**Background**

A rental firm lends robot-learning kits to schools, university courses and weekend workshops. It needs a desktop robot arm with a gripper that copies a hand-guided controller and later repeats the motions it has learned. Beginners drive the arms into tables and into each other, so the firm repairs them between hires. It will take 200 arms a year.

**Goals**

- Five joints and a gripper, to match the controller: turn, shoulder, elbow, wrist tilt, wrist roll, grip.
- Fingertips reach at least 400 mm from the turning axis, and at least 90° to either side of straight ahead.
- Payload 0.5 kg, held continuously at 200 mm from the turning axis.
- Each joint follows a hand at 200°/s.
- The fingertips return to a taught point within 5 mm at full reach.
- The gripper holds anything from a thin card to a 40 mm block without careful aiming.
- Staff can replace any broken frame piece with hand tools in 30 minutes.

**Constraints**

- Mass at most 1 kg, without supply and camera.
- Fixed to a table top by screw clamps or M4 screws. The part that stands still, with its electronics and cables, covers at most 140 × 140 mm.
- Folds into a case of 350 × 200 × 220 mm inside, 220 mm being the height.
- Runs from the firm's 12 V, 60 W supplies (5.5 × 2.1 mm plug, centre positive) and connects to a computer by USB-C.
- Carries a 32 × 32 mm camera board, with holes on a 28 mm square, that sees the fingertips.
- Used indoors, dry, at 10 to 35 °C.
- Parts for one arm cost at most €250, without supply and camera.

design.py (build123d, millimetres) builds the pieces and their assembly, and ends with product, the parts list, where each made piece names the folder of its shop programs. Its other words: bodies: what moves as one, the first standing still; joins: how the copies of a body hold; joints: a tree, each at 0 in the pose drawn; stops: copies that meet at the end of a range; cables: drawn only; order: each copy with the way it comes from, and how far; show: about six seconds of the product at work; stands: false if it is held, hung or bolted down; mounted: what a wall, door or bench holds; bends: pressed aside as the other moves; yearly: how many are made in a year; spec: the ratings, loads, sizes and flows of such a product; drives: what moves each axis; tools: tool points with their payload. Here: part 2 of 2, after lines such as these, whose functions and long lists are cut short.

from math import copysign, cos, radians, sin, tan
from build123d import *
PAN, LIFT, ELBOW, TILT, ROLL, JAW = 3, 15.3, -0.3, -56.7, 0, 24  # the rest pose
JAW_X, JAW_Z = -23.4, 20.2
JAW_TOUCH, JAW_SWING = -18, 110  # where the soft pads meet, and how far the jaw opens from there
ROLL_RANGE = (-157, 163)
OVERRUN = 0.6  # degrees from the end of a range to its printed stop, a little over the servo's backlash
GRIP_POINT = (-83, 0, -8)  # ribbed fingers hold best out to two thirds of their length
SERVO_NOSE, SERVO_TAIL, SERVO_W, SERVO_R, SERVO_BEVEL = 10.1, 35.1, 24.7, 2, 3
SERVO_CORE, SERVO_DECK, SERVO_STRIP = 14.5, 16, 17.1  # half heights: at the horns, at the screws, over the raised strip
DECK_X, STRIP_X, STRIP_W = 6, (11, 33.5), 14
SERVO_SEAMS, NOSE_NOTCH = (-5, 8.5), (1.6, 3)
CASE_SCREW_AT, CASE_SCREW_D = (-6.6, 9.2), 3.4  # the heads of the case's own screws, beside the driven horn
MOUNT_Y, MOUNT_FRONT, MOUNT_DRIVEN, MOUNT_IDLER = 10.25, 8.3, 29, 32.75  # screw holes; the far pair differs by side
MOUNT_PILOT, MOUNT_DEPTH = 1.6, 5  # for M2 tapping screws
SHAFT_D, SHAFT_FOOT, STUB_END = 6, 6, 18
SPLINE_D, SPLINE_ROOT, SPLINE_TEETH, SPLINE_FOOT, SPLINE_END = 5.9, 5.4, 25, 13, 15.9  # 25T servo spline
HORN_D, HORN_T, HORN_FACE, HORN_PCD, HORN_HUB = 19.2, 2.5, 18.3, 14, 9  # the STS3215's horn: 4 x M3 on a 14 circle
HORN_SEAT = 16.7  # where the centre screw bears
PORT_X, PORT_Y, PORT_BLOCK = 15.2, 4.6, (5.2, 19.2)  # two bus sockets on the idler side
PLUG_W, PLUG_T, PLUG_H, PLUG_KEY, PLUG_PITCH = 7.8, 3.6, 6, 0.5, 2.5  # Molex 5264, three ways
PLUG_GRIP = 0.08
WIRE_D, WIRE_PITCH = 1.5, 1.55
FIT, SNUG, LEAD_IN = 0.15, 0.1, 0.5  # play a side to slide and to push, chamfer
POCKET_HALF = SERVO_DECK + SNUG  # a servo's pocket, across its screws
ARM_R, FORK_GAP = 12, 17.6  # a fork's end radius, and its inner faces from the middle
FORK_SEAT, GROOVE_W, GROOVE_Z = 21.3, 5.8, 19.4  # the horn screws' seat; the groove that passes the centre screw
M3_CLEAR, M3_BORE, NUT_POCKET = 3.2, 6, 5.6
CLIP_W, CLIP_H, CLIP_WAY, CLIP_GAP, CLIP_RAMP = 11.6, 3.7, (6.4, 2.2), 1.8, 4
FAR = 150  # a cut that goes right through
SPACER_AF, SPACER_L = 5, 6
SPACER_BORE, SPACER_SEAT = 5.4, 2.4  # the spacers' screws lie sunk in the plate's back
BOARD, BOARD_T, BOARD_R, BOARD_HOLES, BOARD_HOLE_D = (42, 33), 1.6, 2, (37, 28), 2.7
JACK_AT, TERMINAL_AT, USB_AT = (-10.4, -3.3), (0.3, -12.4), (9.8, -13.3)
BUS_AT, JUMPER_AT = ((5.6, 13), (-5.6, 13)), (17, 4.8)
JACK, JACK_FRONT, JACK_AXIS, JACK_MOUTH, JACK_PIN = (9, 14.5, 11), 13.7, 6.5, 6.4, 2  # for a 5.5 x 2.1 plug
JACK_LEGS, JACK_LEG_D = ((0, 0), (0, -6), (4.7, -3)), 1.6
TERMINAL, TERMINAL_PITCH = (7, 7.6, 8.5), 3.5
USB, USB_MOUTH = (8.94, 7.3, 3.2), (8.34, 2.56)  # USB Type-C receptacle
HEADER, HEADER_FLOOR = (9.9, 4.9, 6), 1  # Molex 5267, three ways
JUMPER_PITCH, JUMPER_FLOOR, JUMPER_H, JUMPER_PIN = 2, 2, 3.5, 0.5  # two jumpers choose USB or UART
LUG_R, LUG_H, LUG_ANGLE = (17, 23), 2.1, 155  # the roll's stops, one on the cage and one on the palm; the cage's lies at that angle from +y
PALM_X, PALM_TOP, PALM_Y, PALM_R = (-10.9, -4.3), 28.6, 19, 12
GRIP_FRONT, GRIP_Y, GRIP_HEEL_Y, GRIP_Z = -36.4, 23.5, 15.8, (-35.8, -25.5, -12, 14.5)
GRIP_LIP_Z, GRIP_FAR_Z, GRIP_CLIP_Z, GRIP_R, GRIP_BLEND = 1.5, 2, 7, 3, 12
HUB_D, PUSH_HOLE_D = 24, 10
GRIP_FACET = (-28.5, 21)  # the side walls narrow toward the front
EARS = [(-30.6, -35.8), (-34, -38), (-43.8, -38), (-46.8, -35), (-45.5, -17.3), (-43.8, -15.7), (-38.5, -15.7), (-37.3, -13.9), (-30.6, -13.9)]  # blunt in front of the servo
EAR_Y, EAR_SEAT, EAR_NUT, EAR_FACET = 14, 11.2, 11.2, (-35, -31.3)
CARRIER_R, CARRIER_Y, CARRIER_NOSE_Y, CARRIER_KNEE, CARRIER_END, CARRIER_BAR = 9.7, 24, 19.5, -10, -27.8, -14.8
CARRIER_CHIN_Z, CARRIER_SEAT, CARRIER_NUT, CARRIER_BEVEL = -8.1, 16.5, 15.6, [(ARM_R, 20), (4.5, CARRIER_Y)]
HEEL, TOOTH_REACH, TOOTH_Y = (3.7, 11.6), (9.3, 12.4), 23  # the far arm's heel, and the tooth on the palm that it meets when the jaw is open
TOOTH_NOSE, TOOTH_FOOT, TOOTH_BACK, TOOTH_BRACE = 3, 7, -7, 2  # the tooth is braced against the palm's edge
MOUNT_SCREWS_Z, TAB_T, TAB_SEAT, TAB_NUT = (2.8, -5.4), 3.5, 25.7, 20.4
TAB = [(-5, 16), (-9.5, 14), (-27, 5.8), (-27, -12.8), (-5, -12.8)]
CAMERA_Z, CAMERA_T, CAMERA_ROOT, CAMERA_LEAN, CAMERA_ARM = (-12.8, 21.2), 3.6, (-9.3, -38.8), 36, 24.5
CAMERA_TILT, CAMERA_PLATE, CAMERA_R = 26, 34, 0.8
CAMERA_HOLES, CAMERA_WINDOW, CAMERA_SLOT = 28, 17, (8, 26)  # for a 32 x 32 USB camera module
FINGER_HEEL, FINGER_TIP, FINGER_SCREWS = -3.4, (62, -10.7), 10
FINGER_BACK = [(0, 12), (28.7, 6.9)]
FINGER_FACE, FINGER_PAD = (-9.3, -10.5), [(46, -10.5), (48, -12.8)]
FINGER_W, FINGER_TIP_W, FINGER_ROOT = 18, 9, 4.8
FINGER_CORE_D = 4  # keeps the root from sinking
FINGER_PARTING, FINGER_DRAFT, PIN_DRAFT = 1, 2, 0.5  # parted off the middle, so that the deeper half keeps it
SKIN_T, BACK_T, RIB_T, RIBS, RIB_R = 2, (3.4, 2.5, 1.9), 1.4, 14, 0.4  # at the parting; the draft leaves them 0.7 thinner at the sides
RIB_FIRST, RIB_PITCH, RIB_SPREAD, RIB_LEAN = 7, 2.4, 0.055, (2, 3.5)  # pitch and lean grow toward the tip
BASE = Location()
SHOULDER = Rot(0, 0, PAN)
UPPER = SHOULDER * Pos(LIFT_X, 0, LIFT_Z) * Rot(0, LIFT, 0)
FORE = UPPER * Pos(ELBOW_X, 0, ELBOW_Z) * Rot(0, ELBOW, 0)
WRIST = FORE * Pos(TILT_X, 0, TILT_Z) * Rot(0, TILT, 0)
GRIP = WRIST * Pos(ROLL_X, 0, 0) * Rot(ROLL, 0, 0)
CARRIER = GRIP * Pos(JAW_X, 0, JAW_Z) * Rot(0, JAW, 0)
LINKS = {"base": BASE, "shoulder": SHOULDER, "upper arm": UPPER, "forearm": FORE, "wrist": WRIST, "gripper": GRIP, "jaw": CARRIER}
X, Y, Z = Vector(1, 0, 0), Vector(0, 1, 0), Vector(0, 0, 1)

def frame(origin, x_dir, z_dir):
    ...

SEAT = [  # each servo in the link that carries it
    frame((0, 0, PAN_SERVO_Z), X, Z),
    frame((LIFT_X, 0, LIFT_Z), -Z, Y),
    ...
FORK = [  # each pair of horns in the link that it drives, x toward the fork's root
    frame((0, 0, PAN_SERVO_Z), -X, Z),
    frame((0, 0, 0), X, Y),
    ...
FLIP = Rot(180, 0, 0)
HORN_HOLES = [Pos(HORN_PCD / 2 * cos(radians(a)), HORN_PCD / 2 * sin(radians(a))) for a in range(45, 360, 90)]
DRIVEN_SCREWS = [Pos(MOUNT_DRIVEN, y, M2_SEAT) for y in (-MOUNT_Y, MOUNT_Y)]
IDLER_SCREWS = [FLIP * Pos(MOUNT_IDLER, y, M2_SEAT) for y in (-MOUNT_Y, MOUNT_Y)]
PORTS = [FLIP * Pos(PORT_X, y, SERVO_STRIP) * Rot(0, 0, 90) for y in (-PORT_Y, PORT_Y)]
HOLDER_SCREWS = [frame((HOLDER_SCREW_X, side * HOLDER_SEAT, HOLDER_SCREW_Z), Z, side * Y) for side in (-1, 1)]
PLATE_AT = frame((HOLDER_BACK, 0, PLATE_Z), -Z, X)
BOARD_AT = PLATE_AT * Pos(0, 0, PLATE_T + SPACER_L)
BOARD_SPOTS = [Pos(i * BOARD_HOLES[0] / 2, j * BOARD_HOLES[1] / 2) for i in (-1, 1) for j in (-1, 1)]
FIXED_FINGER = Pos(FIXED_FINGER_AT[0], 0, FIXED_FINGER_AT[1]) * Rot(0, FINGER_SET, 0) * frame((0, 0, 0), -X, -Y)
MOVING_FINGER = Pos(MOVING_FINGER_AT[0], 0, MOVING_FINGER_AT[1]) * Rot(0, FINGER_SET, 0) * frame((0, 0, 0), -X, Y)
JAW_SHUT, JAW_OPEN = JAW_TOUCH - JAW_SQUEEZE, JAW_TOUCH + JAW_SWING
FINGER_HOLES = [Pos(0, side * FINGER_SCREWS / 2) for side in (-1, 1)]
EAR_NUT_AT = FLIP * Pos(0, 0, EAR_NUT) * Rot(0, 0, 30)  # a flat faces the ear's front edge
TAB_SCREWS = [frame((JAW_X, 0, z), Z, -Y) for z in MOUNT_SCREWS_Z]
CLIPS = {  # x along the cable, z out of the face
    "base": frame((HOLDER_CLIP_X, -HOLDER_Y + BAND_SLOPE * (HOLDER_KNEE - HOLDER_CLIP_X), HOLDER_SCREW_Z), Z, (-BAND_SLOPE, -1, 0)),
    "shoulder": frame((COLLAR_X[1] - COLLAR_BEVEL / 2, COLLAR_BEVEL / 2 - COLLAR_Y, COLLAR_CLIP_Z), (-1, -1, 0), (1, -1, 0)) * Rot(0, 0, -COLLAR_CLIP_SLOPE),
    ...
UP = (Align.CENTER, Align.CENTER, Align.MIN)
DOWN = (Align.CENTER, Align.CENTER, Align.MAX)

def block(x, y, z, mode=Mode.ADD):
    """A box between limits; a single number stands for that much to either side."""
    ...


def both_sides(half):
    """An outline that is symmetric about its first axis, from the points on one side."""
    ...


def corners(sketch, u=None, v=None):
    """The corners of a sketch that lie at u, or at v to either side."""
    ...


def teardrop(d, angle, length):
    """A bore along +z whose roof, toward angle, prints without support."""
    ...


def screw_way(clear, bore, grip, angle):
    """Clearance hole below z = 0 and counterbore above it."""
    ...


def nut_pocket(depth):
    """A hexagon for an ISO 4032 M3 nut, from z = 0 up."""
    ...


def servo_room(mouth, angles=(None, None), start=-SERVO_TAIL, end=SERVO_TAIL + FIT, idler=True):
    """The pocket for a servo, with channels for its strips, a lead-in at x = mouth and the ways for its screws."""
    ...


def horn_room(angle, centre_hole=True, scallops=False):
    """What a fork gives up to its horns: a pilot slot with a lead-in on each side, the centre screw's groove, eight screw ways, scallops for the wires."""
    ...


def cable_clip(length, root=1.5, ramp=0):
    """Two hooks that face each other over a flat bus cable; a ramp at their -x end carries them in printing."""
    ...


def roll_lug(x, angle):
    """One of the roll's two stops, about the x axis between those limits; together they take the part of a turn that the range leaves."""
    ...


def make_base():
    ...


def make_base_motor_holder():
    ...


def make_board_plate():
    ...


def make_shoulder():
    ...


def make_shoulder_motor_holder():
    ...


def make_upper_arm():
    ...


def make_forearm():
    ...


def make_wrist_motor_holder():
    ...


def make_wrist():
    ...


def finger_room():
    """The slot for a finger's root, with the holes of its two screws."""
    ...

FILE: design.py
def make_gripper_body():
    bottom, heel, hip, top = GRIP_Z
    with BuildPart() as body:
        with BuildSketch(Plane.ZY.offset(-PALM_X[1])) as section:
            Polygon(*both_sides([(bottom, GRIP_HEEL_Y), (heel, GRIP_HEEL_Y), (hip, GRIP_Y), (top, GRIP_Y)]), align=None)
            fillet(corners(section, u=bottom), GRIP_R)
            fillet(corners(section, u=heel) + corners(section, u=hip), GRIP_BLEND)
        extrude(amount=PALM_X[1] - GRIP_FRONT)
        fillet([e for e in body.edges().group_by(Axis.X)[-1] if e.center().Z < top - 1], 2)
        with BuildSketch(Plane.XZ):  # the walls slope away under the jaw
            Polygon((PALM_X[0], top), (GRIP_FRONT, top), (GRIP_FRONT, GRIP_LIP_Z), align=None)
        extrude(amount=FAR, both=True, mode=Mode.SUBTRACT)
        block((GRIP_FRONT, PALM_X[0]), (0, FAR), (GRIP_FAR_Z, top), Mode.SUBTRACT)  # the far wall stops under the sockets
        with BuildSketch():
            Polygon((GRIP_FRONT, GRIP_FACET[1]), (GRIP_FACET[0], GRIP_Y), (GRIP_FRONT, GRIP_Y), align=None)
            mirror(about=Plane.XZ)
        extrude(amount=FAR, both=True, mode=Mode.SUBTRACT)
        with BuildPart() as palm:
            with BuildSketch(Plane.ZY.offset(-PALM_X[1])) as outline:
                Polygon(*both_sides([(0, PALM_Y), (PALM_TOP, PALM_Y)]), align=None)
                fillet(corners(outline, u=PALM_TOP), PALM_R)
            extrude(amount=PALM_X[1] - PALM_X[0])
            fillet([e for e in palm.edges() if e.center().Z > 1 and abs((e @ 0).X - (e @ 1).X) < 0.01], 2.8)
        with BuildSketch(Plane.XY.offset(heel)):  # the heel runs down to the ears in a facet
            Polygon((GRIP_FRONT, EAR_Y), (EAR_FACET[0], EAR_Y), (EAR_FACET[1], GRIP_HEEL_Y), (EAR_FACET[1], GRIP_Y), (GRIP_FRONT, GRIP_Y), align=None)
            mirror(about=Plane.XZ)
        extrude(amount=bottom - heel, mode=Mode.SUBTRACT)
        with BuildSketch(Plane.XZ):  # ears for the fixed finger
            Polygon(*EARS, align=None)
        extrude(amount=EAR_Y, both=True)
        with BuildSketch(Plane.YZ.offset(PALM_X[1])):  # hub, with a pilot for the roll horn
            Circle(HUB_D / 2)
        extrude(amount=HORN_FACE - FORK_GAP - PALM_X[1])
        with Locations(FORK[4]):
            Cylinder(HORN_D / 2 + FIT, 2 * HORN_FACE, mode=Mode.SUBTRACT)
            Cylinder(GROOVE_W / 2, 2 * GROOVE_Z, mode=Mode.SUBTRACT)
        chamfer(body.edges().group_by(Axis.X)[-1], 0.3)
        for hole in HORN_HOLES:
            add(FORK[4] * hole * Pos(0, 0, FORK_SEAT) * screw_way(M3_CLEAR, M3_BORE, FORK_SEAT - FORK_GAP, 0), mode=Mode.SUBTRACT)
        add(SEAT[5] * servo_room(JAW_Z - PALM_TOP - 1, (180, 180)), mode=Mode.SUBTRACT)
        block((GRIP_FRONT, JAW_X), POCKET_HALF, (JAW_Z - SERVO_TAIL - FIT, top), Mode.SUBTRACT)  # open to the front
        with Locations((JAW_X, 0, 0)):  # hole to push the servo out
            Cylinder(PUSH_HOLE_D / 2, FAR, align=DOWN, mode=Mode.SUBTRACT)
        add(FIXED_FINGER * finger_room(), mode=Mode.SUBTRACT)
        for hole in FINGER_HOLES:
            add(FIXED_FINGER * hole * Pos(0, 0, EAR_SEAT) * teardrop(M3_BORE, None, GRIP_Y), mode=Mode.SUBTRACT)
            add(FIXED_FINGER * hole * EAR_NUT_AT * nut_pocket(GRIP_Y), mode=Mode.SUBTRACT)
        for place in TAB_SCREWS:  # the camera mount's nuts lie in the near wall
            add(place * nut_pocket(TAB_NUT), mode=Mode.SUBTRACT)
            add(place * teardrop(M3_CLEAR, None, FAR), mode=Mode.SUBTRACT)
        add(roll_lug((PALM_X[1] - 2, PALM_X[1] + LUG_H), LUG_ANGLE - 180 - sum(ROLL_RANGE) / 2))
        tip, root = (Vector(JAW_X, JAW_Z) + Vector(HEEL[0], reach).rotate(Axis.Z, -JAW_OPEN - OVERRUN) for reach in TOOTH_REACH)
        brace = root + Vector(TOOTH_BRACE, TOOTH_BRACE)
        with BuildSketch(Plane.XZ.offset(-FORK_GAP)):  # the tooth that stops the open jaw
            Polygon(tip, (tip.X, tip.Y - TOOTH_NOSE), (PALM_X[0], TOOTH_FOOT), (TOOTH_BACK, TOOTH_FOOT), (TOOTH_BACK, brace.Y), brace, root, align=None)
        extrude(amount=FORK_GAP - TOOTH_Y)
        add(CLIPS["gripper"] * cable_clip(PALM_X[1] - PALM_X[0] - 2.4))
    return body.part


def make_jaw_carrier():
    with BuildPart() as carrier:
        with BuildSketch(Plane.XZ) as side:
            Polygon((0, CARRIER_R), (CARRIER_END, CARRIER_R), (CARRIER_END, CARRIER_CHIN_Z), (0, -CARRIER_R), align=None)
            fillet([p for p in side.vertices() if p.X < CARRIER_KNEE], 2.5)
            Circle(CARRIER_R)
        extrude(amount=CARRIER_Y, both=True)
        with BuildSketch(Plane.XZ):  # the far arm's heel, with its flank square to the arm
            Polygon((HEEL[0], 0), HEEL, (-HEEL[0], CARRIER_R), align=None)
        extrude(amount=-CARRIER_Y)
        with BuildSketch():
            Polygon(*both_sides([*CARRIER_BEVEL, (CARRIER_KNEE, CARRIER_Y), (CARRIER_END, CARRIER_NOSE_Y)]), align=None)
        extrude(amount=ARM_R, both=True, mode=Mode.INTERSECT)
        block((CARRIER_BAR, ARM_R), FORK_GAP, ARM_R, Mode.SUBTRACT)
        with Locations(Rot(0, OVERRUN - JAW_SHUT, 0)):  # the cross bar's bevel lands on the servo when the jaw is squeezed shut
            block(SERVO_W / 2, FORK_GAP, (-FAR, 0), Mode.SUBTRACT)
        add(FORK[5] * horn_room(None, centre_hole=False), mode=Mode.SUBTRACT)
        add(MOVING_FINGER * finger_room(), mode=Mode.SUBTRACT)
        for hole in FINGER_HOLES:
            add(MOVING_FINGER * hole * Pos(0, 0, CARRIER_SEAT) * teardrop(M3_BORE, None, CARRIER_Y), mode=Mode.SUBTRACT)
            add(MOVING_FINGER * hole * FLIP * Pos(0, 0, CARRIER_NUT) * nut_pocket(CARRIER_Y), mode=Mode.SUBTRACT)
    return carrier.part


def make_camera_mount():
    root = Vector(*CAMERA_ROOT)
    lean = Vector(cos(radians(CAMERA_LEAN)), -sin(radians(CAMERA_LEAN)))
    rise = Vector(-sin(radians(CAMERA_TILT)), -cos(radians(CAMERA_TILT)))
    knee = root + lean * CAMERA_ARM
    with BuildPart() as mount:
        with BuildSketch(Plane.XY.offset(CAMERA_Z[0])) as section:  # post, arm that leans back over the wrist, and plate that looks at the fingertips
            with BuildLine():
                Polyline((root.X, -GRIP_Y), root, knee, knee + rise * CAMERA_PLATE)
                offset(amount=CAMERA_T, side=Side.LEFT, kind=Kind.INTERSECTION)
            make_face()
            fillet([p for p in section.vertices() if p.Y < -GRIP_Y - TAB_T], CAMERA_R)
        extrude(amount=CAMERA_Z[1] - CAMERA_Z[0])
        with BuildSketch(Plane.XZ.offset(GRIP_Y)):
            Polygon(*TAB, align=None)
        extrude(amount=TAB_T)
        for place in TAB_SCREWS:
            add(place * Pos(0, 0, TAB_SEAT) * screw_way(M3_CLEAR, M3_BORE, TAB_T, None), mode=Mode.SUBTRACT)
        middle = knee + rise * (CAMERA_PLATE / 2) + Z * (sum(CAMERA_Z) / 2)
        with BuildSketch(Plane(middle, rise, Z.cross(rise))):
            Rectangle(CAMERA_WINDOW, CAMERA_WINDOW)
            Rectangle(*CAMERA_SLOT)
            with GridLocations(CAMERA_HOLES, CAMERA_HOLES, 2, 2):
                Circle(MOUNT_PILOT / 2)
        extrude(amount=CAMERA_T, mode=Mode.SUBTRACT)
    return mount.part


def finger_holes():
    """The two screw holes and the core hole between them, which widen toward the mould's deeper half."""
    with BuildPart() as holes:
        for place, d in [*((hole, M3_CLEAR) for hole in FINGER_HOLES), (Pos((FINGER_HEEL + FINGER_ROOT) / 2, 0), FINGER_CORE_D)]:
            with Locations(place):
                Cone(d / 2 + FINGER_W * tan(radians(PIN_DRAFT)), d / 2, FINGER_W)
    return holes.part


def make_finger():
    back = Edge.make_three_point_arc(*FINGER_BACK, FINGER_TIP)
    lining = Edge.make_three_point_arc(*[Vector(p) + (back.arc_center - Vector(p)).normalized() * t for p, t in zip([*FINGER_BACK, FINGER_TIP], BACK_T)])
    parting = Plane.XY.offset(FINGER_PARTING)
    with BuildSketch(parting) as section:
        with BuildLine():
            add(back)
            Polyline(FINGER_TIP, *reversed(FINGER_PAD), (FINGER_HEEL, FINGER_FACE[0]), (FINGER_HEEL, FINGER_BACK[0][1] + FINGER_HEEL), FINGER_BACK[0])
        make_face()
        fillet(corners(section, v=FINGER_BACK[0][1]), 3)
        with BuildSketch(mode=Mode.SUBTRACT) as slots:  # the room between the two skins, less the ribs
            with Locations(lining.arc_center):
                Circle(lining.radius)
            Polygon((FINGER_ROOT, FINGER_FACE[0] + SKIN_T), (FINGER_TIP[0], FINGER_FACE[1] + SKIN_T), (FINGER_TIP[0], FAR), (FINGER_ROOT, FAR), align=None, mode=Mode.INTERSECT)
            for k in range(RIBS):
                with Locations((RIB_FIRST + RIB_PITCH * k + RIB_SPREAD * k * k, FINGER_FACE[0] + SKIN_T)):
                    Rectangle(RIB_T, FAR, rotation=-RIB_LEAN[0] - RIB_LEAN[1] * k, mode=Mode.SUBTRACT)
            fillet(slots.vertices(), RIB_R)
    with BuildPart() as finger:
        for side in (-1, 1):
            with BuildPart() as half:
                extrude(section.sketch, FINGER_W / 2 - side * FINGER_PARTING, dir=side * Z)
                draft(half.faces().filter_by(Plane.XY, reverse=True), parting, side * FINGER_DRAFT)
        add(finger_holes(), mode=Mode.SUBTRACT)
        with BuildSketch(Plane.XZ):  # it narrows toward the tip
            Polygon(*both_sides([(FINGER_HEEL, FINGER_W / 2), (FINGER_ROOT, FINGER_W / 2), (FINGER_TIP[0], FINGER_TIP_W / 2)]), align=None)
        extrude(amount=FAR, both=True, mode=Mode.INTERSECT)
    return finger.part


def make_adapter_board():
    with BuildPart() as board:
        with BuildSketch():
            RectangleRounded(*BOARD, BOARD_R)
            with Locations(*BOARD_SPOTS):
                Circle(BOARD_HOLE_D / 2, mode=Mode.SUBTRACT)
            with Locations(JACK_AT), Locations(*JACK_LEGS):
                Circle(JACK_LEG_D / 2, mode=Mode.SUBTRACT)
        extrude(amount=BOARD_T)
    return board.part


# ======== Bought pieces
def plug_outline(less=0):
    """A bus plug from above, with the rib that keys it; a socket is a little narrower, and grips it."""
    with BuildSketch() as outline:
        Rectangle(PLUG_W - less, PLUG_T - less)
        with Locations((0, PLUG_T / 2)):
            Rectangle(PLUG_PITCH, 2 * PLUG_KEY)
    return outline.sketch


def spline():
    with BuildSketch() as teeth:
        Polygon(*[Vector((SPLINE_ROOT if k % 2 else SPLINE_D) / 2, 0).rotate(Axis.Z, 180 * k / SPLINE_TEETH) for k in range(2 * SPLINE_TEETH)], align=None)
    return teeth.sketch


def make_servo_case():
    middle = (SERVO_TAIL - SERVO_NOSE) / 2
    with BuildPart() as case:
        with BuildSketch() as plan:
            with Locations((middle, 0)):
                Rectangle(SERVO_NOSE + SERVO_TAIL, SERVO_W)
            chamfer(corners(plan, u=-SERVO_NOSE), SERVO_BEVEL)
            fillet(plan.vertices(), SERVO_R)
        extrude(amount=SERVO_DECK, both=True)
        with BuildSketch(Plane.XY.offset(SERVO_CORE), Plane.XY.offset(-SERVO_CORE - SERVO_DECK)):  # steps for the horns
            Circle(HORN_D / 2 + 0.8)
            with Locations((DECK_X - SERVO_NOSE, 0)):
                Rectangle(2 * SERVO_NOSE, SERVO_W)
        extrude(amount=SERVO_DECK, mode=Mode.SUBTRACT)
        block(STRIP_X, STRIP_W / 2, SERVO_STRIP)
        block((PORT_X - PORT_BLOCK[0] / 2, PORT_X + PORT_BLOCK[0] / 2), PORT_BLOCK[1] / 2, (-SERVO_STRIP, 0))
        with BuildSketch(*[Plane.XY.offset(z) for z in SERVO_SEAMS]):  # seams of the three-part case
            Rectangle(FAR, FAR)
            offset(plan.sketch, -0.2, mode=Mode.SUBTRACT)
        extrude(amount=0.25, mode=Mode.SUBTRACT)
        block((-FAR, 1 - SERVO_NOSE), NOSE_NOTCH[0] / 2, (-FAR, NOSE_NOTCH[1] - SERVO_CORE), Mode.SUBTRACT)
        with Locations(*[(CASE_SCREW_AT[0], side * CASE_SCREW_AT[1], SERVO_CORE) for side in (-1, 1)]):
            Cylinder(CASE_SCREW_D / 2 + FIT, 1.5, align=DOWN, mode=Mode.SUBTRACT)
            add(Pos(0, 0, -1.5) * screw(2, 1, CASE_SCREW_D, 1.3, 0.6))
        with Locations((0, 0, SPLINE_FOOT), (0, 0, -SPLINE_FOOT - FAR)):  # wells for the horns' hubs
            Cylinder(HORN_HUB / 2 + 2 * FIT, FAR, align=UP, mode=Mode.SUBTRACT)
        Cylinder(SHAFT_D / 2, STUB_END, align=DOWN)  # stub for the idler horn
        with Locations(FLIP * Pos(0, 0, STUB_END)):
            Hole(MOUNT_PILOT / 2, MOUNT_DEPTH)
        with Locations((0, 0, SHAFT_FOOT)):
            Cylinder(SHAFT_D / 2 + 0.03, FAR, align=UP, mode=Mode.SUBTRACT)
        for port in PORTS:
            extrude(port * plug_outline(PLUG_GRIP), -PLUG_H, mode=Mode.SUBTRACT)
        for side, far in ((Location(), MOUNT_DRIVEN), (FLIP, MOUNT_IDLER)):
            with Locations(*[side * Pos(x, y, SERVO_DECK) for x in (MOUNT_FRONT, far) for y in (-MOUNT_Y, MOUNT_Y)]):
                Hole(MOUNT_PILOT / 2, MOUNT_DEPTH)
    return case.part


def make_servo_output():
    with BuildPart() as output:
        with Locations((0, 0, SHAFT_FOOT)):
            Cylinder(SHAFT_D / 2, SPLINE_FOOT - SHAFT_FOOT, align=UP)
        extrude(Pos(0, 0, SPLINE_FOOT) * spline(), SPLINE_END - SPLINE_FOOT)
        with Locations((0, 0, SPLINE_END)):
            Hole(1.5, 6.5)
    return output.part


def horn_blank():
    with BuildPart() as horn:
        with Locations((0, 0, HORN_FACE)):
            Cylinder(HORN_D / 2, HORN_T, align=DOWN)
            chamfer(horn.edges().filter_by(GeomType.CIRCLE), 0.3)
            Cylinder(HORN_HUB / 2, HORN_FACE - SPLINE_FOOT - 0.1, align=DOWN)
        with Locations(*HORN_HOLES):
            Cylinder(1.5, FAR, mode=Mode.SUBTRACT)
    return horn.part


def make_splined_horn():
    with BuildPart() as horn:
        add(horn_blank())
        extrude(spline(), SPLINE_END, mode=Mode.SUBTRACT)
        with Locations((0, 0, HORN_FACE)):
            CounterBoreHole(M3_CLEAR / 2, M3_BORE / 2, HORN_FACE - HORN_SEAT)
    return horn.part


def make_idler_horn():
    with BuildPart() as horn:
        add(horn_blank())
        Cylinder(SHAFT_D / 2 + 0.04, FAR, mode=Mode.SUBTRACT)
    return horn.part


def make_bus_plug():
    with BuildPart() as plug:
        extrude(plug_outline(), -PLUG_H)
        with GridLocations(PLUG_PITCH, 0, 3, 1):
            Hole(WIRE_D / 2 + 0.1, 2)
    return plug.part


def make_bus_socket():
    with BuildPart() as socket:
        Box(*HEADER, align=UP)
        extrude(Pos(0, 0, HEADER_FLOOR) * plug_outline(PLUG_GRIP), HEADER[2], mode=Mode.SUBTRACT)
    return socket.part

def make_mode_header():
    with BuildPart() as header:
        Box(2 * JUMPER_PITCH, 3 * JUMPER_PITCH, JUMPER_FLOOR, align=UP)
        with GridLocations(JUMPER_PITCH, JUMPER_PITCH, 2, 3):
            Box(JUMPER_PIN, JUMPER_PIN, JUMPER_FLOOR + JUMPER_H, align=UP)
    return header.part


def make_jumper():
    with BuildPart() as jumper:
        with BuildSketch():
            RectangleRounded(JUMPER_PITCH - 0.1, 2 * JUMPER_PITCH, 0.2)
            with GridLocations(0, JUMPER_PITCH, 1, 2):
                Rectangle(JUMPER_PIN - 0.02, JUMPER_PIN - 0.02, mode=Mode.SUBTRACT)
        extrude(amount=JUMPER_H)
    return jumper.part


def make_power_jack():
    wide, long, high = JACK
    with BuildPart() as jack:
        block(wide / 2, (-JACK_FRONT, 3.5 - JACK_FRONT), (0, high))
        block(wide / 2, (-JACK_FRONT, long - JACK_FRONT), (0, JACK_AXIS))
        with Locations(frame((0, -JACK_FRONT, JACK_AXIS), X, Y)):
            Cylinder(wide / 2 - 0.4, long, align=UP)
            Cylinder(JACK_MOUTH / 2, 9.5, align=UP, mode=Mode.SUBTRACT)
            with Locations((0, 0, 1)):
                Cylinder(JACK_PIN / 2, 9, align=UP)
    return jack.part


def make_power_terminal():
    _, deep, high = TERMINAL
    with BuildPart() as terminal:
        Box(*TERMINAL, align=UP)
        chamfer(terminal.edges().filter_by(Axis.X).group_by(Axis.Z)[-1], 1.2)
        for side in (-1, 1):
            with Locations((side * TERMINAL_PITCH / 2, 0, high)):
                Hole(1.4, 1.5)  # clamping screw
            with Locations((side * TERMINAL_PITCH / 2, -deep / 2, 3)):
                Box(2.5, deep, 3.4, mode=Mode.SUBTRACT)  # wire entry
    return terminal.part


def make_usb_socket():
    wide, long, high = USB
    with BuildPart() as socket:
        with BuildSketch(Plane.XZ):
            with Locations((0, high / 2)):
                RectangleRounded(wide, high, 1.3)
        extrude(amount=long / 2, both=True)
        with BuildSketch(Plane.XZ.offset(long / 2)):
            with Locations((0, high / 2)):
                RectangleRounded(*USB_MOUTH, 1.1)
                Rectangle(6.7, 0.7, mode=Mode.SUBTRACT)  # tongue
        extrude(amount=-6.2, mode=Mode.SUBTRACT)
    return socket.part


def make_spacer():
    with BuildPart() as spacer:
        with BuildSketch():
            RegularPolygon(SPACER_AF / 2, 6, major_radius=False)
            Circle(1.25, mode=Mode.SUBTRACT)
        extrude(amount=SPACER_L)
    return spacer.part


def screw(d, length, head_d, head_h, crown, socket=None, point=None):
    """A screw below z = 0; crown rounds its head, which has a hexagon socket or else a cross recess."""
    with BuildPart() as part:
        Cylinder(head_d / 2, head_h, align=UP)
        fillet(part.edges().sort_by(Axis.Z)[-1], crown)
        Cylinder(d / 2, length, align=DOWN)
        chamfer(part.edges().sort_by(Axis.Z)[0], point or d / 10)
        with BuildSketch(Plane.XY.offset(head_h)):
            if socket:
                RegularPolygon(socket / 2, 6, major_radius=False)
            else:
                Rectangle(d, d / 4)
                Rectangle(d / 4, d)
        extrude(amount=-0.6 * head_h, mode=Mode.SUBTRACT)
    return part.part


def make_horn_screw():
    return screw(3, 6, 5.6, 2.4, 1.3)


def make_servo_screw():
    return screw(2, 6, 3.8, 1.66, 0.7, point=0.7)


def make_board_screw():
    return screw(2.5, 4, 5, 2.1, 1.1)


def make_mount_screw():
    return screw(3, 8, 5.5, 3, 0.3, socket=2.5)


def make_fixed_finger_screw():
    return screw(3, 25, 5.7, 1.65, 1.3, socket=2)


def make_moving_finger_screw():
    return screw(3, 35, 5.5, 3, 0.3, socket=2.5)


def make_nut():
    with BuildPart() as nut:
        with BuildSketch():
            RegularPolygon(2.75, 6, major_radius=False)
            Circle(1.5, mode=Mode.SUBTRACT)
        extrude(amount=2.4)
    return nut.part


# ======== Assembly
BODIES = list(LINKS)
SERVOS = [LINKS[body] * seat for body, seat in zip(BODIES, SEAT)]
HORNS = [LINKS[body] * fork for body, fork in zip(BODIES[1:], FORK)]
ROLL_JOINT = 4  # the one joint with a single horn and two servo screws
IDLERS = [horn * FLIP for k, horn in enumerate(HORNS) if k != ROLL_JOINT]
HORN_SCREWS = [horn * hole * Pos(0, 0, FORK_SEAT) for horn in HORNS + IDLERS for hole in HORN_HOLES]
SERVO_SCREWS = [servo * place for k, servo in enumerate(SERVOS) for place in DRIVEN_SCREWS + IDLER_SCREWS * (k != ROLL_JOINT)]
BOARD_TOP = BOARD_AT * Pos(0, 0, BOARD_T)
PLUGS = [servo * port for servo in SERVOS for port in PORTS][:-1] + [BOARD_TOP * Pos(*BUS_AT[1], HEADER_FLOOR + PLUG_H)]
NUTS = ([GRIP * FIXED_FINGER * hole * EAR_NUT_AT for hole in FINGER_HOLES]
        + [CARRIER * MOVING_FINGER * hole * FLIP * Pos(0, 0, CARRIER_NUT) for hole in FINGER_HOLES]
        + [GRIP * place * Pos(0, 0, TAB_NUT) * FLIP for place in TAB_SCREWS])

if __name__ == "__main__":
    servo_case, servo_output, splined_horn, idler_horn = make_servo_case(), make_servo_output(), make_splined_horn(), make_idler_horn()
    horn_screw, servo_screw, board_screw, nut = make_horn_screw(), make_servo_screw(), make_board_screw(), make_nut()
    mount_screw, fixed_screw, moving_screw = make_mount_screw(), make_fixed_finger_screw(), make_moving_finger_screw()
    finger, spacer, bus_plug, bus_socket, jumper = make_finger(), make_spacer(), make_bus_plug(), make_bus_socket(), make_jumper()
    assembly = Compound(children=[
        BASE * make_base(),  # Base-1
        BASE * make_base_motor_holder(),  # Base motor holder-1
        PLATE_AT * make_board_plate(),  # Board plate-1
        SHOULDER * make_shoulder(),  # Shoulder-1
        SHOULDER * make_shoulder_motor_holder(),  # Shoulder motor holder-1
        UPPER * make_upper_arm(),  # Upper arm-1
        FORE * make_forearm(),  # Forearm-1
        FORE * make_wrist_motor_holder(),  # Wrist motor holder-1
        WRIST * make_wrist(),  # Wrist-1
        GRIP * make_gripper_body(),  # Gripper body-1
        GRIP * make_camera_mount(),  # Camera mount-1
        CARRIER * make_jaw_carrier(),  # Jaw carrier-1
        GRIP * FIXED_FINGER * finger,  # Finger-1
        CARRIER * MOVING_FINGER * finger,  # Finger-2
        BOARD_AT * make_adapter_board(),  # Adapter board-1
        BOARD_TOP * Pos(*JACK_AT) * make_power_jack(),  # Power jack-1
        BOARD_TOP * Pos(*TERMINAL_AT) * make_power_terminal(),  # Power terminal-1
        BOARD_TOP * Pos(*USB_AT) * make_usb_socket(),  # USB socket-1
        *[BOARD_TOP * Pos(*at) * bus_socket for at in BUS_AT],  # Bus socket
        BOARD_TOP * Pos(*JUMPER_AT) * make_mode_header(),  # Mode header-1
        *[BOARD_TOP * Pos(*JUMPER_AT) * Pos(side * JUMPER_PITCH / 2, -JUMPER_PITCH / 2, JUMPER_FLOOR) * jumper for side in (-1, 1)],  # Jumper
        *[BOARD_AT * spot * Pos(0, 0, -SPACER_L) * spacer for spot in BOARD_SPOTS],  # Spacer
        *[BOARD_TOP * spot * board_screw for spot in BOARD_SPOTS],  # Board screw
        *[PLATE_AT * spot * Pos(0, 0, SPACER_SEAT) * FLIP * board_screw for spot in BOARD_SPOTS],  # Board screw
        *[place * servo_case for place in SERVOS],  # Servo case
        *[place * servo_output for place in HORNS],  # Servo output
        *[place * splined_horn for place in HORNS],  # Splined horn
        *[place * idler_horn for place in IDLERS],  # Idler horn
        *[place * Pos(0, 0, HORN_SEAT) * horn_screw for place in HORNS],  # Shaft screw
        *[place * horn_screw for place in HORN_SCREWS],  # Horn screw
        *[place * servo_screw for place in SERVO_SCREWS + HOLDER_SCREWS],  # Servo screw
        *[place * bus_plug for place in PLUGS],  # Bus plug
        *[GRIP * place * Pos(0, 0, TAB_SEAT) * mount_screw for place in TAB_SCREWS],  # Mount screw
        *[GRIP * FIXED_FINGER * hole * Pos(0, 0, EAR_SEAT) * fixed_screw for hole in FINGER_HOLES],  # Fixed finger screw
        *[CARRIER * MOVING_FINGER * hole * Pos(0, 0, CARRIER_SEAT) * moving_screw for hole in FINGER_HOLES],  # Moving finger screw
        *[place * nut for place in NUTS],  # Nut
    ])


# ======== Product
def copies(name, *numbers):
    return [f"{name}-{n}" for n in numbers]


def spot(place, *xyz):
    return [round(v, 3) for v in (place * Pos(*xyz)).position]


def way(place, *xyz):
    return [round(v, 5) for v in ((place * Pos(*xyz)).position - place.position).normalized()]


def put(names, place, *xyz, travel=12):
    return {"put": names, "from": way(place, *xyz), "travel": travel}


def horn_screws(k, idler=False):
    first = 4 * (len(HORNS) + k - (k > ROLL_JOINT) if idler else k) + 1
    return copies("Horn screw", *range(first, first + 4))


def servo_screws(k, idler=False):
    first = 4 * k - 2 * (k > ROLL_JOINT) + 2 * idler + 1
    return copies("Servo screw", first, first + 1)


def idler_of(k):
    return f"Idler horn-{k + (k < ROLL_JOINT)}"


def servo_of(k):
    return [f"Servo case-{k + 1}", f"Servo output-{k + 1}"]


def plugs_of(k):
    return copies("Bus plug", *range(2 * k + 1, min(2 * k + 3, len(PLUGS))))


def carried(k):
    """What the link that holds servo k carries of it."""
    return [servo_of(k)[0], *plugs_of(k), *servo_screws(k), *(servo_screws(k, True) if k != ROLL_JOINT else [])]


def driven(k):
    """What turns with the output of servo k."""
    return [servo_of(k)[1], f"Splined horn-{k + 1}", f"Shaft screw-{k + 1}", *horn_screws(k), *([idler_of(k), *horn_screws(k, True)] if k != ROLL_JOINT else [])]


def fit_horn(k):
    return [put([f"Splined horn-{k + 1}"], SERVOS[k], 0, 0, 1), put([f"Shaft screw-{k + 1}"], SERVOS[k], 0, 0, 1)]


def plug_in(k, *plugs):
    return put(list(plugs), SERVOS[k], 0, 0, -1)


def fit_servo(k):
    """The splined horn goes on at the bench, and so do plugs that the seat hides; then the servo is pushed into its seat and screwed from both sides."""
    bench = [{"put": servo_of(k)}, *fit_horn(k), *([plug_in(k, *plugs_of(k))] if k == 0 else [])]
    return [{"group": f"servo {k + 1}", "steps": bench}, put([f"@servo {k + 1}"], SERVOS[k], -1, 0, 0, travel=45),
            put(servo_screws(k), SERVOS[k], 0, 0, 1, travel=40), put(servo_screws(k, True), SERVOS[k], 0, 0, -1, travel=40)]


def fit_fork(k, name):
    """The idler horn goes on last, its holes in line with the fork's, and the fork traps it at once."""
    idler = put([idler_of(k)], SERVOS[k], 0, 0, -1) if k else {"put": [idler_of(k)], "path": [[0, 0, -7], [-45, 0, 0]]}
    return [idler, put([name], HORNS[k], 1, 0, 0, travel=30), put(horn_screws(k), HORNS[k], 0, 0, 1, travel=20), put(horn_screws(k, True), HORNS[k], 0, 0, -1, travel=30)]


def at_plug(body, number, leaving):
    """A cable's end in a plug, and the straight piece above it."""
    place = PLUGS[number - 1]
    ends = [(body, place * Pos(0, 0, z), -X, Z if leaving else -Z, PLUG_PITCH) for z in (-1.5, 0.5)]
    return ends if leaving else ends[::-1]


def in_clip(body, name, length, along, across):
    return [(body, LINKS[body] * CLIPS[name] * Pos(x * along * length / 2, 0, CLIP_WAY[1] / 2), Y * across, X * along, WIRE_PITCH) for x in (-1, 1)]


def via(body, point, across):
    return [(body, LINKS[body] * Pos(*point), Vector(across), None, WIRE_PITCH)]


def bus_cable(*stretches):
    """The ground, supply and data wires of one flat cable, side by side."""
    points = [point for stretch in stretches for point in stretch]
    wires = {"black plastic": [], "#c8281e plastic": [], "white plastic": []}
    for k, (body, place, across, along, pitch) in enumerate(points):
        here = place.position
        heading = Vector(way(place, *along)) if along is not None else ((points[k + 1][1].position - here).normalized() + (here - points[k - 1][1].position).normalized()).normalized()
        side = Vector(way(place, *across))
        side = (side - heading * side.dot(heading)).normalized()
        for lane, through in enumerate(wires.values()):
            through.append([body, [round(v, 2) for v in here + side * (pitch * (lane - 1))], [round(v, 3) for v in heading]])
    return [{"d": WIRE_D, "finish": finish, "through": through} for finish, through in wires.items()]


def hinge(k, name, drawn, limits, **more):
    """Joint k, with its limits as the link's angle to the one before it."""
    link = LINKS[BODIES[k + 1]]
    axis = Z if k == 0 else X if k == ROLL_JOINT else Y
    return {"name": name, "type": "hinge", "on": BODIES[k], "moves": BODIES[k + 1], "at": spot(SERVOS[k], 0, 0, 0), "axis": way(link, *axis), "range": [round(v - drawn, 1) for v in limits], **more}


def stop(k, end, *between):
    """The printed stop just beyond the low or the high end of joint k's range."""
    return {"joint": JOINTS[k]["name"], "at": round(JOINTS[k]["range"][end] + (OVERRUN if end else -OVERRUN), 1), "between": list(between)}


def printed(name):
    return {"folder": name.lower().replace(" ", "_"), "material": "PLA", "finish": "#26272a plastic"}


def thread(d, pitch, start, end):
    return {"male": False, "d": d, "pitch": pitch, "from": start, "to": end}


PRINTS = ["Base", "Base motor holder", "Board plate", "Shoulder", "Shoulder motor holder", "Upper arm", "Forearm", "Wrist motor holder", "Wrist", "Gripper body", "Camera mount", "Jaw carrier"]
SERVO_NAME = "Feetech STS3215 serial bus servo 12 V 2.7 A, 1:345 metal gears, 12-bit magnetic encoder, 2.94 N m"
HORN_THREADS = [thread(3, 0.5, spot(hole, 0, 0, HORN_FACE), spot(hole, 0, 0, HORN_FACE - HORN_T)) for hole in HORN_HOLES]
BOARD_PARTS = ["Power jack-1", "Power terminal-1", "USB socket-1", "Bus socket-1", "Bus socket-2", "Mode header-1"]
UNFOLDED = {"elbow": 150}  # at rest the gripper hangs against the shoulder, so the elbow opens first
JOINTS = [hinge(0, "pan", PAN, (-110, 110)), hinge(1, "shoulder lift", LIFT, (-190, LIFT), after=UNFOLDED), hinge(2, "elbow", ELBOW, (ELBOW, ELBOW + 194)),
          hinge(3, "wrist tilt", TILT, (-95, 95), after=UNFOLDED), hinge(4, "wrist roll", ROLL, ROLL_RANGE, after=UNFOLDED), hinge(5, "jaw", JAW, (JAW_SHUT, JAW_OPEN))]

product = {
    "name": "SO-101 follower arm with compliant gripper",
    "yearly": 200,
    "pieces": {
        **{name: printed(name) for name in PRINTS},
        "Finger": {"folder": "finger", "material": "TPU", "finish": "#26272a plastic"},
        "Adapter board": {"folder": "adapter_board", "material": "FR4", "finish": "black plastic"},
        "Servo case": {"bought": SERVO_NAME, "material": "PA6-GF30", "finish": "#1a1a1c plastic", "grams": 53},
        "Servo output": {"bought": SERVO_NAME, "material": "steel", "finish": "steel", "grams": 2, "threads": [thread(3, 0.5, [0, 0, SPLINE_END], [0, 0, SPLINE_END - 6.5])]},
        "Splined horn": {"bought": "servo horn 25T, aluminium disc 19.2, 4 x M3 on 14", "material": "aluminium", "finish": "aluminium", "grams": 1.7, "threads": HORN_THREADS},
        "Idler horn": {"bought": "servo idler horn, aluminium disc 19.2, bore 6, 4 x M3 on 14", "material": "aluminium", "finish": "aluminium", "grams": 1.7, "threads": HORN_THREADS},
        "Bus plug": {"bought": "Molex 5264 plug, 3 ways, 2.5 pitch, 3 A, crimped on the bus cable", "material": "PA6", "finish": "white plastic", "grams": 0.3},
        "Bus socket": {"bought": "Molex 5267 board header, 3 ways, 2.5 pitch, 3 A", "material": "PA6", "finish": "white plastic", "grams": 0.3},
        "Mode header": {"bought": "pin header 2 x 3, 2.0 pitch, 1 A", "material": "PBT", "finish": "black plastic", "grams": 0.2},
        "Jumper": {"bought": "jumper cap, 2.0 pitch, 1 A", "material": "PBT", "finish": "black plastic", "grams": 0.05},
        "Power jack": {"bought": "DC barrel socket 5.5 x 2.1, for boards, 24 V 5 A", "material": "PBT", "finish": "black plastic", "grams": 1.8},
        "Power terminal": {"bought": "screw terminal, 2 poles, pcb 3.5 mm, 160 V 10 A", "material": "PA6", "finish": "#6fb873 plastic", "grams": 1.2},
        "USB socket": {"bought": "USB-C receptacle, 16 pins, for boards, 5 V", "material": "stainless steel", "finish": "nickel", "grams": 0.7},
        "Spacer": {"bought": "hexagon standoff M2.5 x 6, female-female, 5 across flats, brass", "material": "brass", "finish": "brass", "grams": 0.9, "threads": [thread(2.5, 0.45, [0, 0, SPACER_L], [0, 0, 0])]},
        "Board screw": {"bought": "ISO7045 M2.5x4"},
        # Screws that go into horns, shafts and nuts get a drop of plastic-safe thread locker
        "Shaft screw": {"bought": "ISO7045 M3x6"},
        "Horn screw": {"bought": "ISO7045 M3x6"},
        "Servo screw": {"bought": "TAPPING 2x6"},
        "Mount screw": {"bought": "ISO4762 M3x8", "finish": "blackened steel"},
        "Fixed finger screw": {"bought": "ISO7380 M3x25", "finish": "blackened steel"},
        "Moving finger screw": {"bought": "ISO4762 M3x35", "finish": "blackened steel"},
        "Nut": {"bought": "ISO4032 M3", "finish": "blackened steel"},
    },
    "bodies": {
        "base": ["Base-1", "Base motor holder-1", "Board plate-1", "Adapter board-1", *carried(0)],
        "shoulder": ["Shoulder-1", "Shoulder motor holder-1", *driven(0), *carried(1)],
        "upper arm": ["Upper arm-1", *driven(1), *carried(2)],
        "forearm": ["Forearm-1", "Wrist motor holder-1", *driven(2), *carried(3)],
        "wrist": ["Wrist-1", *driven(3), *carried(4)],
        "gripper": ["Gripper body-1", "Camera mount-1", "Finger-1", *copies("Mount screw", 1, 2), *copies("Fixed finger screw", 1, 2), *copies("Nut", 1, 2, 5, 6), *driven(4), *carried(5)],
        "jaw": ["Jaw carrier-1", "Finger-2", *copies("Moving finger screw", 1, 2), *copies("Nut", 3, 4), *driven(5)],
    },
    "joins": [
        *[["Board plate-1", "Base motor holder-1", how] for how in ("snap", "press")],  # the barb and the dovetail's blind end hold it; the taper only takes out the rattle
        *[[name, "Adapter board-1", "solder"] for name in BOARD_PARTS],
        *[[name, "Mode header-1", "press"] for name in copies("Jumper", 1, 2)],
        # The bus plugs are held by their friction latches
        *[[name, servo_of(k)[0], "press"] for k in range(len(SERVOS)) for name in plugs_of(k)],
        [f"Bus plug-{len(PLUGS)}", "Bus socket-2", "press"],
    ],
    "joints": JOINTS,
    "bends": [["Finger-2", "Finger-1"]],
    "stops": [stop(1, 1, "Upper arm-1", "Shoulder motor holder-1"), *[stop(4, end, "Gripper body-1", "Wrist-1") for end in (0, 1)],
              stop(5, 0, "Jaw carrier-1", "Servo case-6"), stop(5, 1, "Jaw carrier-1", "Gripper body-1")],
    "drives": [{"joint": joint["name"], "by": servo_of(k), "rated": 0.98, "peak": 2.94, "speed": 270, "brake": False} for k, joint in enumerate(JOINTS)],
    "tools": [{"on": "Finger-1", "at": spot(GRIP, *GRIP_POINT), "payload_kg": 0.5}],
    # Rails: 12 V, 5 A from the mains adapter, by the barrel jack or the screw terminal, through a resettable fuse and a reverse-polarity transistor to both bus sockets;
    #   5 V, 0.1 A from the computer's USB port or the board's regulator for the serial bridge, whose own 3.3 V feeds the half-duplex buffers.
    #   A TVS array right behind the USB socket clamps both data lines.
    # Each servo holds its motor driver, encoder and current, voltage and heat sensing; it draws 0.9 A rated, 2.7 A stalled, and cuts out after 2 s of stall.
    # Cable 1 joins the board to servo 1, and cable n joins servo n - 1 to servo n: black ground, red 12 V, white data at 1 Mbaud.
    # The first plug and its 22 AWG wires, good for 3 A, carry the whole chain: the fuse holds 3 A, and passes the adapter's 5 A for seconds only.
    # Across each joint a cable hangs in a free loop between clips or plugs, 10 mm or more longer than the end of the range needs.
    # The arm has no brake, fan or stop button: pulling the 12 V plug cuts all drives.
    "cables": [
        *bus_cable(at_plug("base", 12, True), via("base", (92, 12.5, 53), (0, 0.2, 1)), via("base", (99, 9, 42), (0.8, 0.6, 0)), via("base", (97, 4, 28), (0.3, 1, 0)), via("base", (88, 2, 18.5), Y),
                   via("base", (70, 1, 16), Y), via("base", (40, 2, 15), Y), via("base", (27, 3, 16.5), Y), via("base", (18.5, 4, 22), (0.1, 1, 0.1)), at_plug("base", 1, False)),
        *bus_cable(at_plug("base", 2, True), via("base", (19.5, -7, 22.5), (0.1, 1, -0.2)), via("base", (25, -11, 23.5), (1, 1, 0)), via("base", (27.5, -17, 31.5), (-0.5, 0.7, 0.6)), via("base", (26.5, -23, 38.5), (-0.9, 0.1, 0.2)),
                   in_clip("base", "base", 10, 1, 1), via("base", (19.5, -34.5, 65), -X), via("base", (10, -43.5, 77), (-1, 0, -1)), via("shoulder", (4.5, -30, 84), -Z),
                   via("shoulder", (0, -14, 83), -Z), via("shoulder", (-8, -11.5, 86.5), -Z), in_clip("shoulder", "shoulder", 8, 1, 1),
                   via("shoulder", (-26, -27.5, 99), (-0.2, -0.2, -0.8)), via("shoulder", (-31.5, -26, 101.5), (-0.9, -0.4, -0.5)), at_plug("shoulder", 3, False)),
        *bus_cable(at_plug("shoulder", 4, True), via("shoulder", (-27, -28.5, 103.5), (-0.9, 0.3, 0.5)), via("shoulder", (-36, -37.5, 105), (-0.5, 0.8, 0.3)), via("upper arm", (-6, -39, -5.5), (-0.8, 0.6, -0.1)),
                   via("upper arm", (5, -35, 1.5), (-0.1, 0.4, 0.9)), in_clip("upper arm", "upper arm", 10, 1, 1), via("upper arm", (51, -33.2, 3.5), Z), via("upper arm", (76, -29.5, 3.5), Z),
                   via("upper arm", (95.5, -29, 6.5), (0, 0.5, 1)), via("upper arm", (104.5, -25.5, 10.5), (-0.5, 0.9, 0.5)), at_plug("upper arm", 5, False)),
        *bus_cable(at_plug("upper arm", 6, True), via("upper arm", (113, -28.5, 10.5), (-0.9, -0.1, -0.5)), via("upper arm", (115.5, -36, 15.5), (-0.8, -0.6, -0.3)), via("forearm", (3, -35, -3), (-0.7, -0.3, -0.6)),
                   via("forearm", (-5, -31.5, 1), (-0.1, -0.2, -1)), in_clip("forearm", "forearm", 10, 1, 1), via("forearm", (-46, -31, 1), -Z), via("forearm", (-82, -27.5, 1), -Z),
                   in_clip("forearm", "sleeve", 5, 1, 1), via("forearm", (-118, -24.5, 0), -Z), at_plug("forearm", 7, False)),
        *bus_cable(at_plug("forearm", 8, True), via("forearm", (-118.5, -25.5, 13), (0.3, 0, -1)), via("forearm", (-121, -29, 20), (-1, -1, 0)), via("forearm", (-131, -25.5, 28.5), -Z),
                   via("wrist", (9, -17, 21), (-0.5, 0, -1)), via("wrist", (-3.5, -13, 24.5), -Z), via("wrist", (-13.5, -12, 19.5), (1, -1, -1)), via("wrist", (-17, -14.5, 9.5), (0, -1, 0.5)), at_plug("wrist", 9, False)),
        *bus_cable(at_plug("wrist", 10, True), via("wrist", (-18.5, -11.5, -3), Z), via("wrist", (-17.5, -4, 2), (0, -1, 1)), via("wrist", (-19, 0, 13), -Y), via("wrist", (-28, 2, 17.5), -Y),
                   in_clip("wrist", "wrist", 11, 1, 1), via("wrist", (-57, 2.5, 21), -Y), via("wrist", (-55.5, 7, 31), -Y), via("wrist", (-45, 13, 32), -Y), via("wrist", (-42, 18, 24), (1, -1, 0)),
                   via("wrist", (-50, 23, 14), (1, 0, -1)), in_clip("gripper", "gripper", 2, 1, 1), at_plug("gripper", 11, False)),
    ],
    "order": [
        {"put": ["Base-1"]},
        *fit_servo(0),
        put(["Base motor holder-1"], BASE, 0, 0, 1, travel=40),
        put(["Servo screw-23"], BASE, 0, -1, 0), put(["Servo screw-24"], BASE, 0, 1, 0),
        *fit_fork(0, "Shoulder-1"),
        put(["Shoulder motor holder-1"], BASE, 0, 0, 1, travel=30),
        *fit_servo(1),
        plug_in(1, *plugs_of(1)),  # before the folded upper arm covers them
        *fit_fork(1, "Upper arm-1"),
        *fit_servo(2),
        *fit_fork(2, "Forearm-1"),
        put(["Wrist motor holder-1"], FORE, -1, 0, 0, travel=40),
        *fit_servo(3),
        {"group": "servo 5", "steps": [{"put": servo_of(4)}, plug_in(4, *plugs_of(4))]},  # its cables are led out through the window, and lie in the channel as it slides in
        {"group": "wrist", "steps": [{"put": ["Wrist-1"]}, put(["@servo 5"], WRIST, 0, -1, 0, travel=50), put(servo_screws(4), WRIST, -1, 0, 0), *fit_horn(4)]},
        *fit_fork(3, "@wrist"),
        put(["Gripper body-1"], GRIP, -1, 0, 0), put(horn_screws(4), GRIP, -1, 0, 0, travel=45),
        put(copies("Nut", 5, 6), GRIP, 0, 1, 0, travel=8),
        *fit_servo(5),
        put(["Camera mount-1"], GRIP, 0, -1, 0), put(copies("Mount screw", 1, 2), GRIP, 0, -1, 0),
        *fit_fork(5, "Jaw carrier-1"),
        put(["Finger-1"], GRIP * FIXED_FINGER, 1, 0, 0), put(copies("Nut", 1, 2), GRIP, 0, 1, 0), put(copies("Fixed finger screw", 1, 2), GRIP, 0, -1, 0, travel=30),
        put(["Finger-2"], CARRIER * MOVING_FINGER, 1, 0, 0), put(copies("Nut", 3, 4), GRIP, 0, -1, 0), put(copies("Moving finger screw", 1, 2), GRIP, 0, 1, 0, travel=40),
        {"group": "board", "steps": [{"put": ["Adapter board-1"]}, put(BOARD_PARTS, PLATE_AT, 0, 0, 1), *[put([name], PLATE_AT, 0, 0, 1) for name in copies("Jumper", 1, 2)]]},
        {"group": "plate", "steps": [{"put": ["Board plate-1"]}, put(copies("Spacer", 1, 2, 3, 4), PLATE_AT, 0, 0, 1), put(copies("Board screw", 5, 6, 7, 8), PLATE_AT, 0, 0, -1),
                                     put(["@board"], PLATE_AT, 0, 0, 1), put(copies("Board screw", 1, 2, 3, 4), PLATE_AT, 0, 0, 1)]},
        put(["@plate"], BASE, 0, -1, 0, travel=50),
        *[plug_in(k, *plugs_of(k)) for k in (2, 3, 5)],  # the chain is closed on the finished arm
        put([f"Bus plug-{len(PLUGS)}"], PLATE_AT, 0, 0, 1),
    ],
    "show": [
        {"move": {"shoulder lift": -95, "elbow": 85, "wrist tilt": 20, "pan": -45, "jaw": 35}, "seconds": 1.4},
        {"move": {"shoulder lift": -133, "elbow": 100, "wrist tilt": 5}, "seconds": 0.7},
        {"move": {"jaw": JAW_TOUCH - JAW}, "seconds": 0.5},
        {"move": {"shoulder lift": -95, "elbow": 105, "wrist tilt": 45, "pan": 55, "wrist roll": 90}, "seconds": 1.3},
        {"move": {"shoulder lift": -133, "elbow": 100, "wrist tilt": 5}, "seconds": 0.7},
        {"move": {"jaw": 30}, "seconds": 0.4},
        {"move": {"shoulder lift": -70, "elbow": 70, "wrist tilt": 20, "wrist roll": 0, "pan": 20}, "seconds": 0.8},
        {"move": {"shoulder lift": 0, "elbow": 0, "wrist tilt": 0, "pan": 0, "jaw": 0}, "seconds": 1},
    ],
    "stands": False,
    "mounted": ["Base-1"],  # clamped or screwed to the table
    "spec": {"grams": 780, "volts": 12, "watts": 60},
}
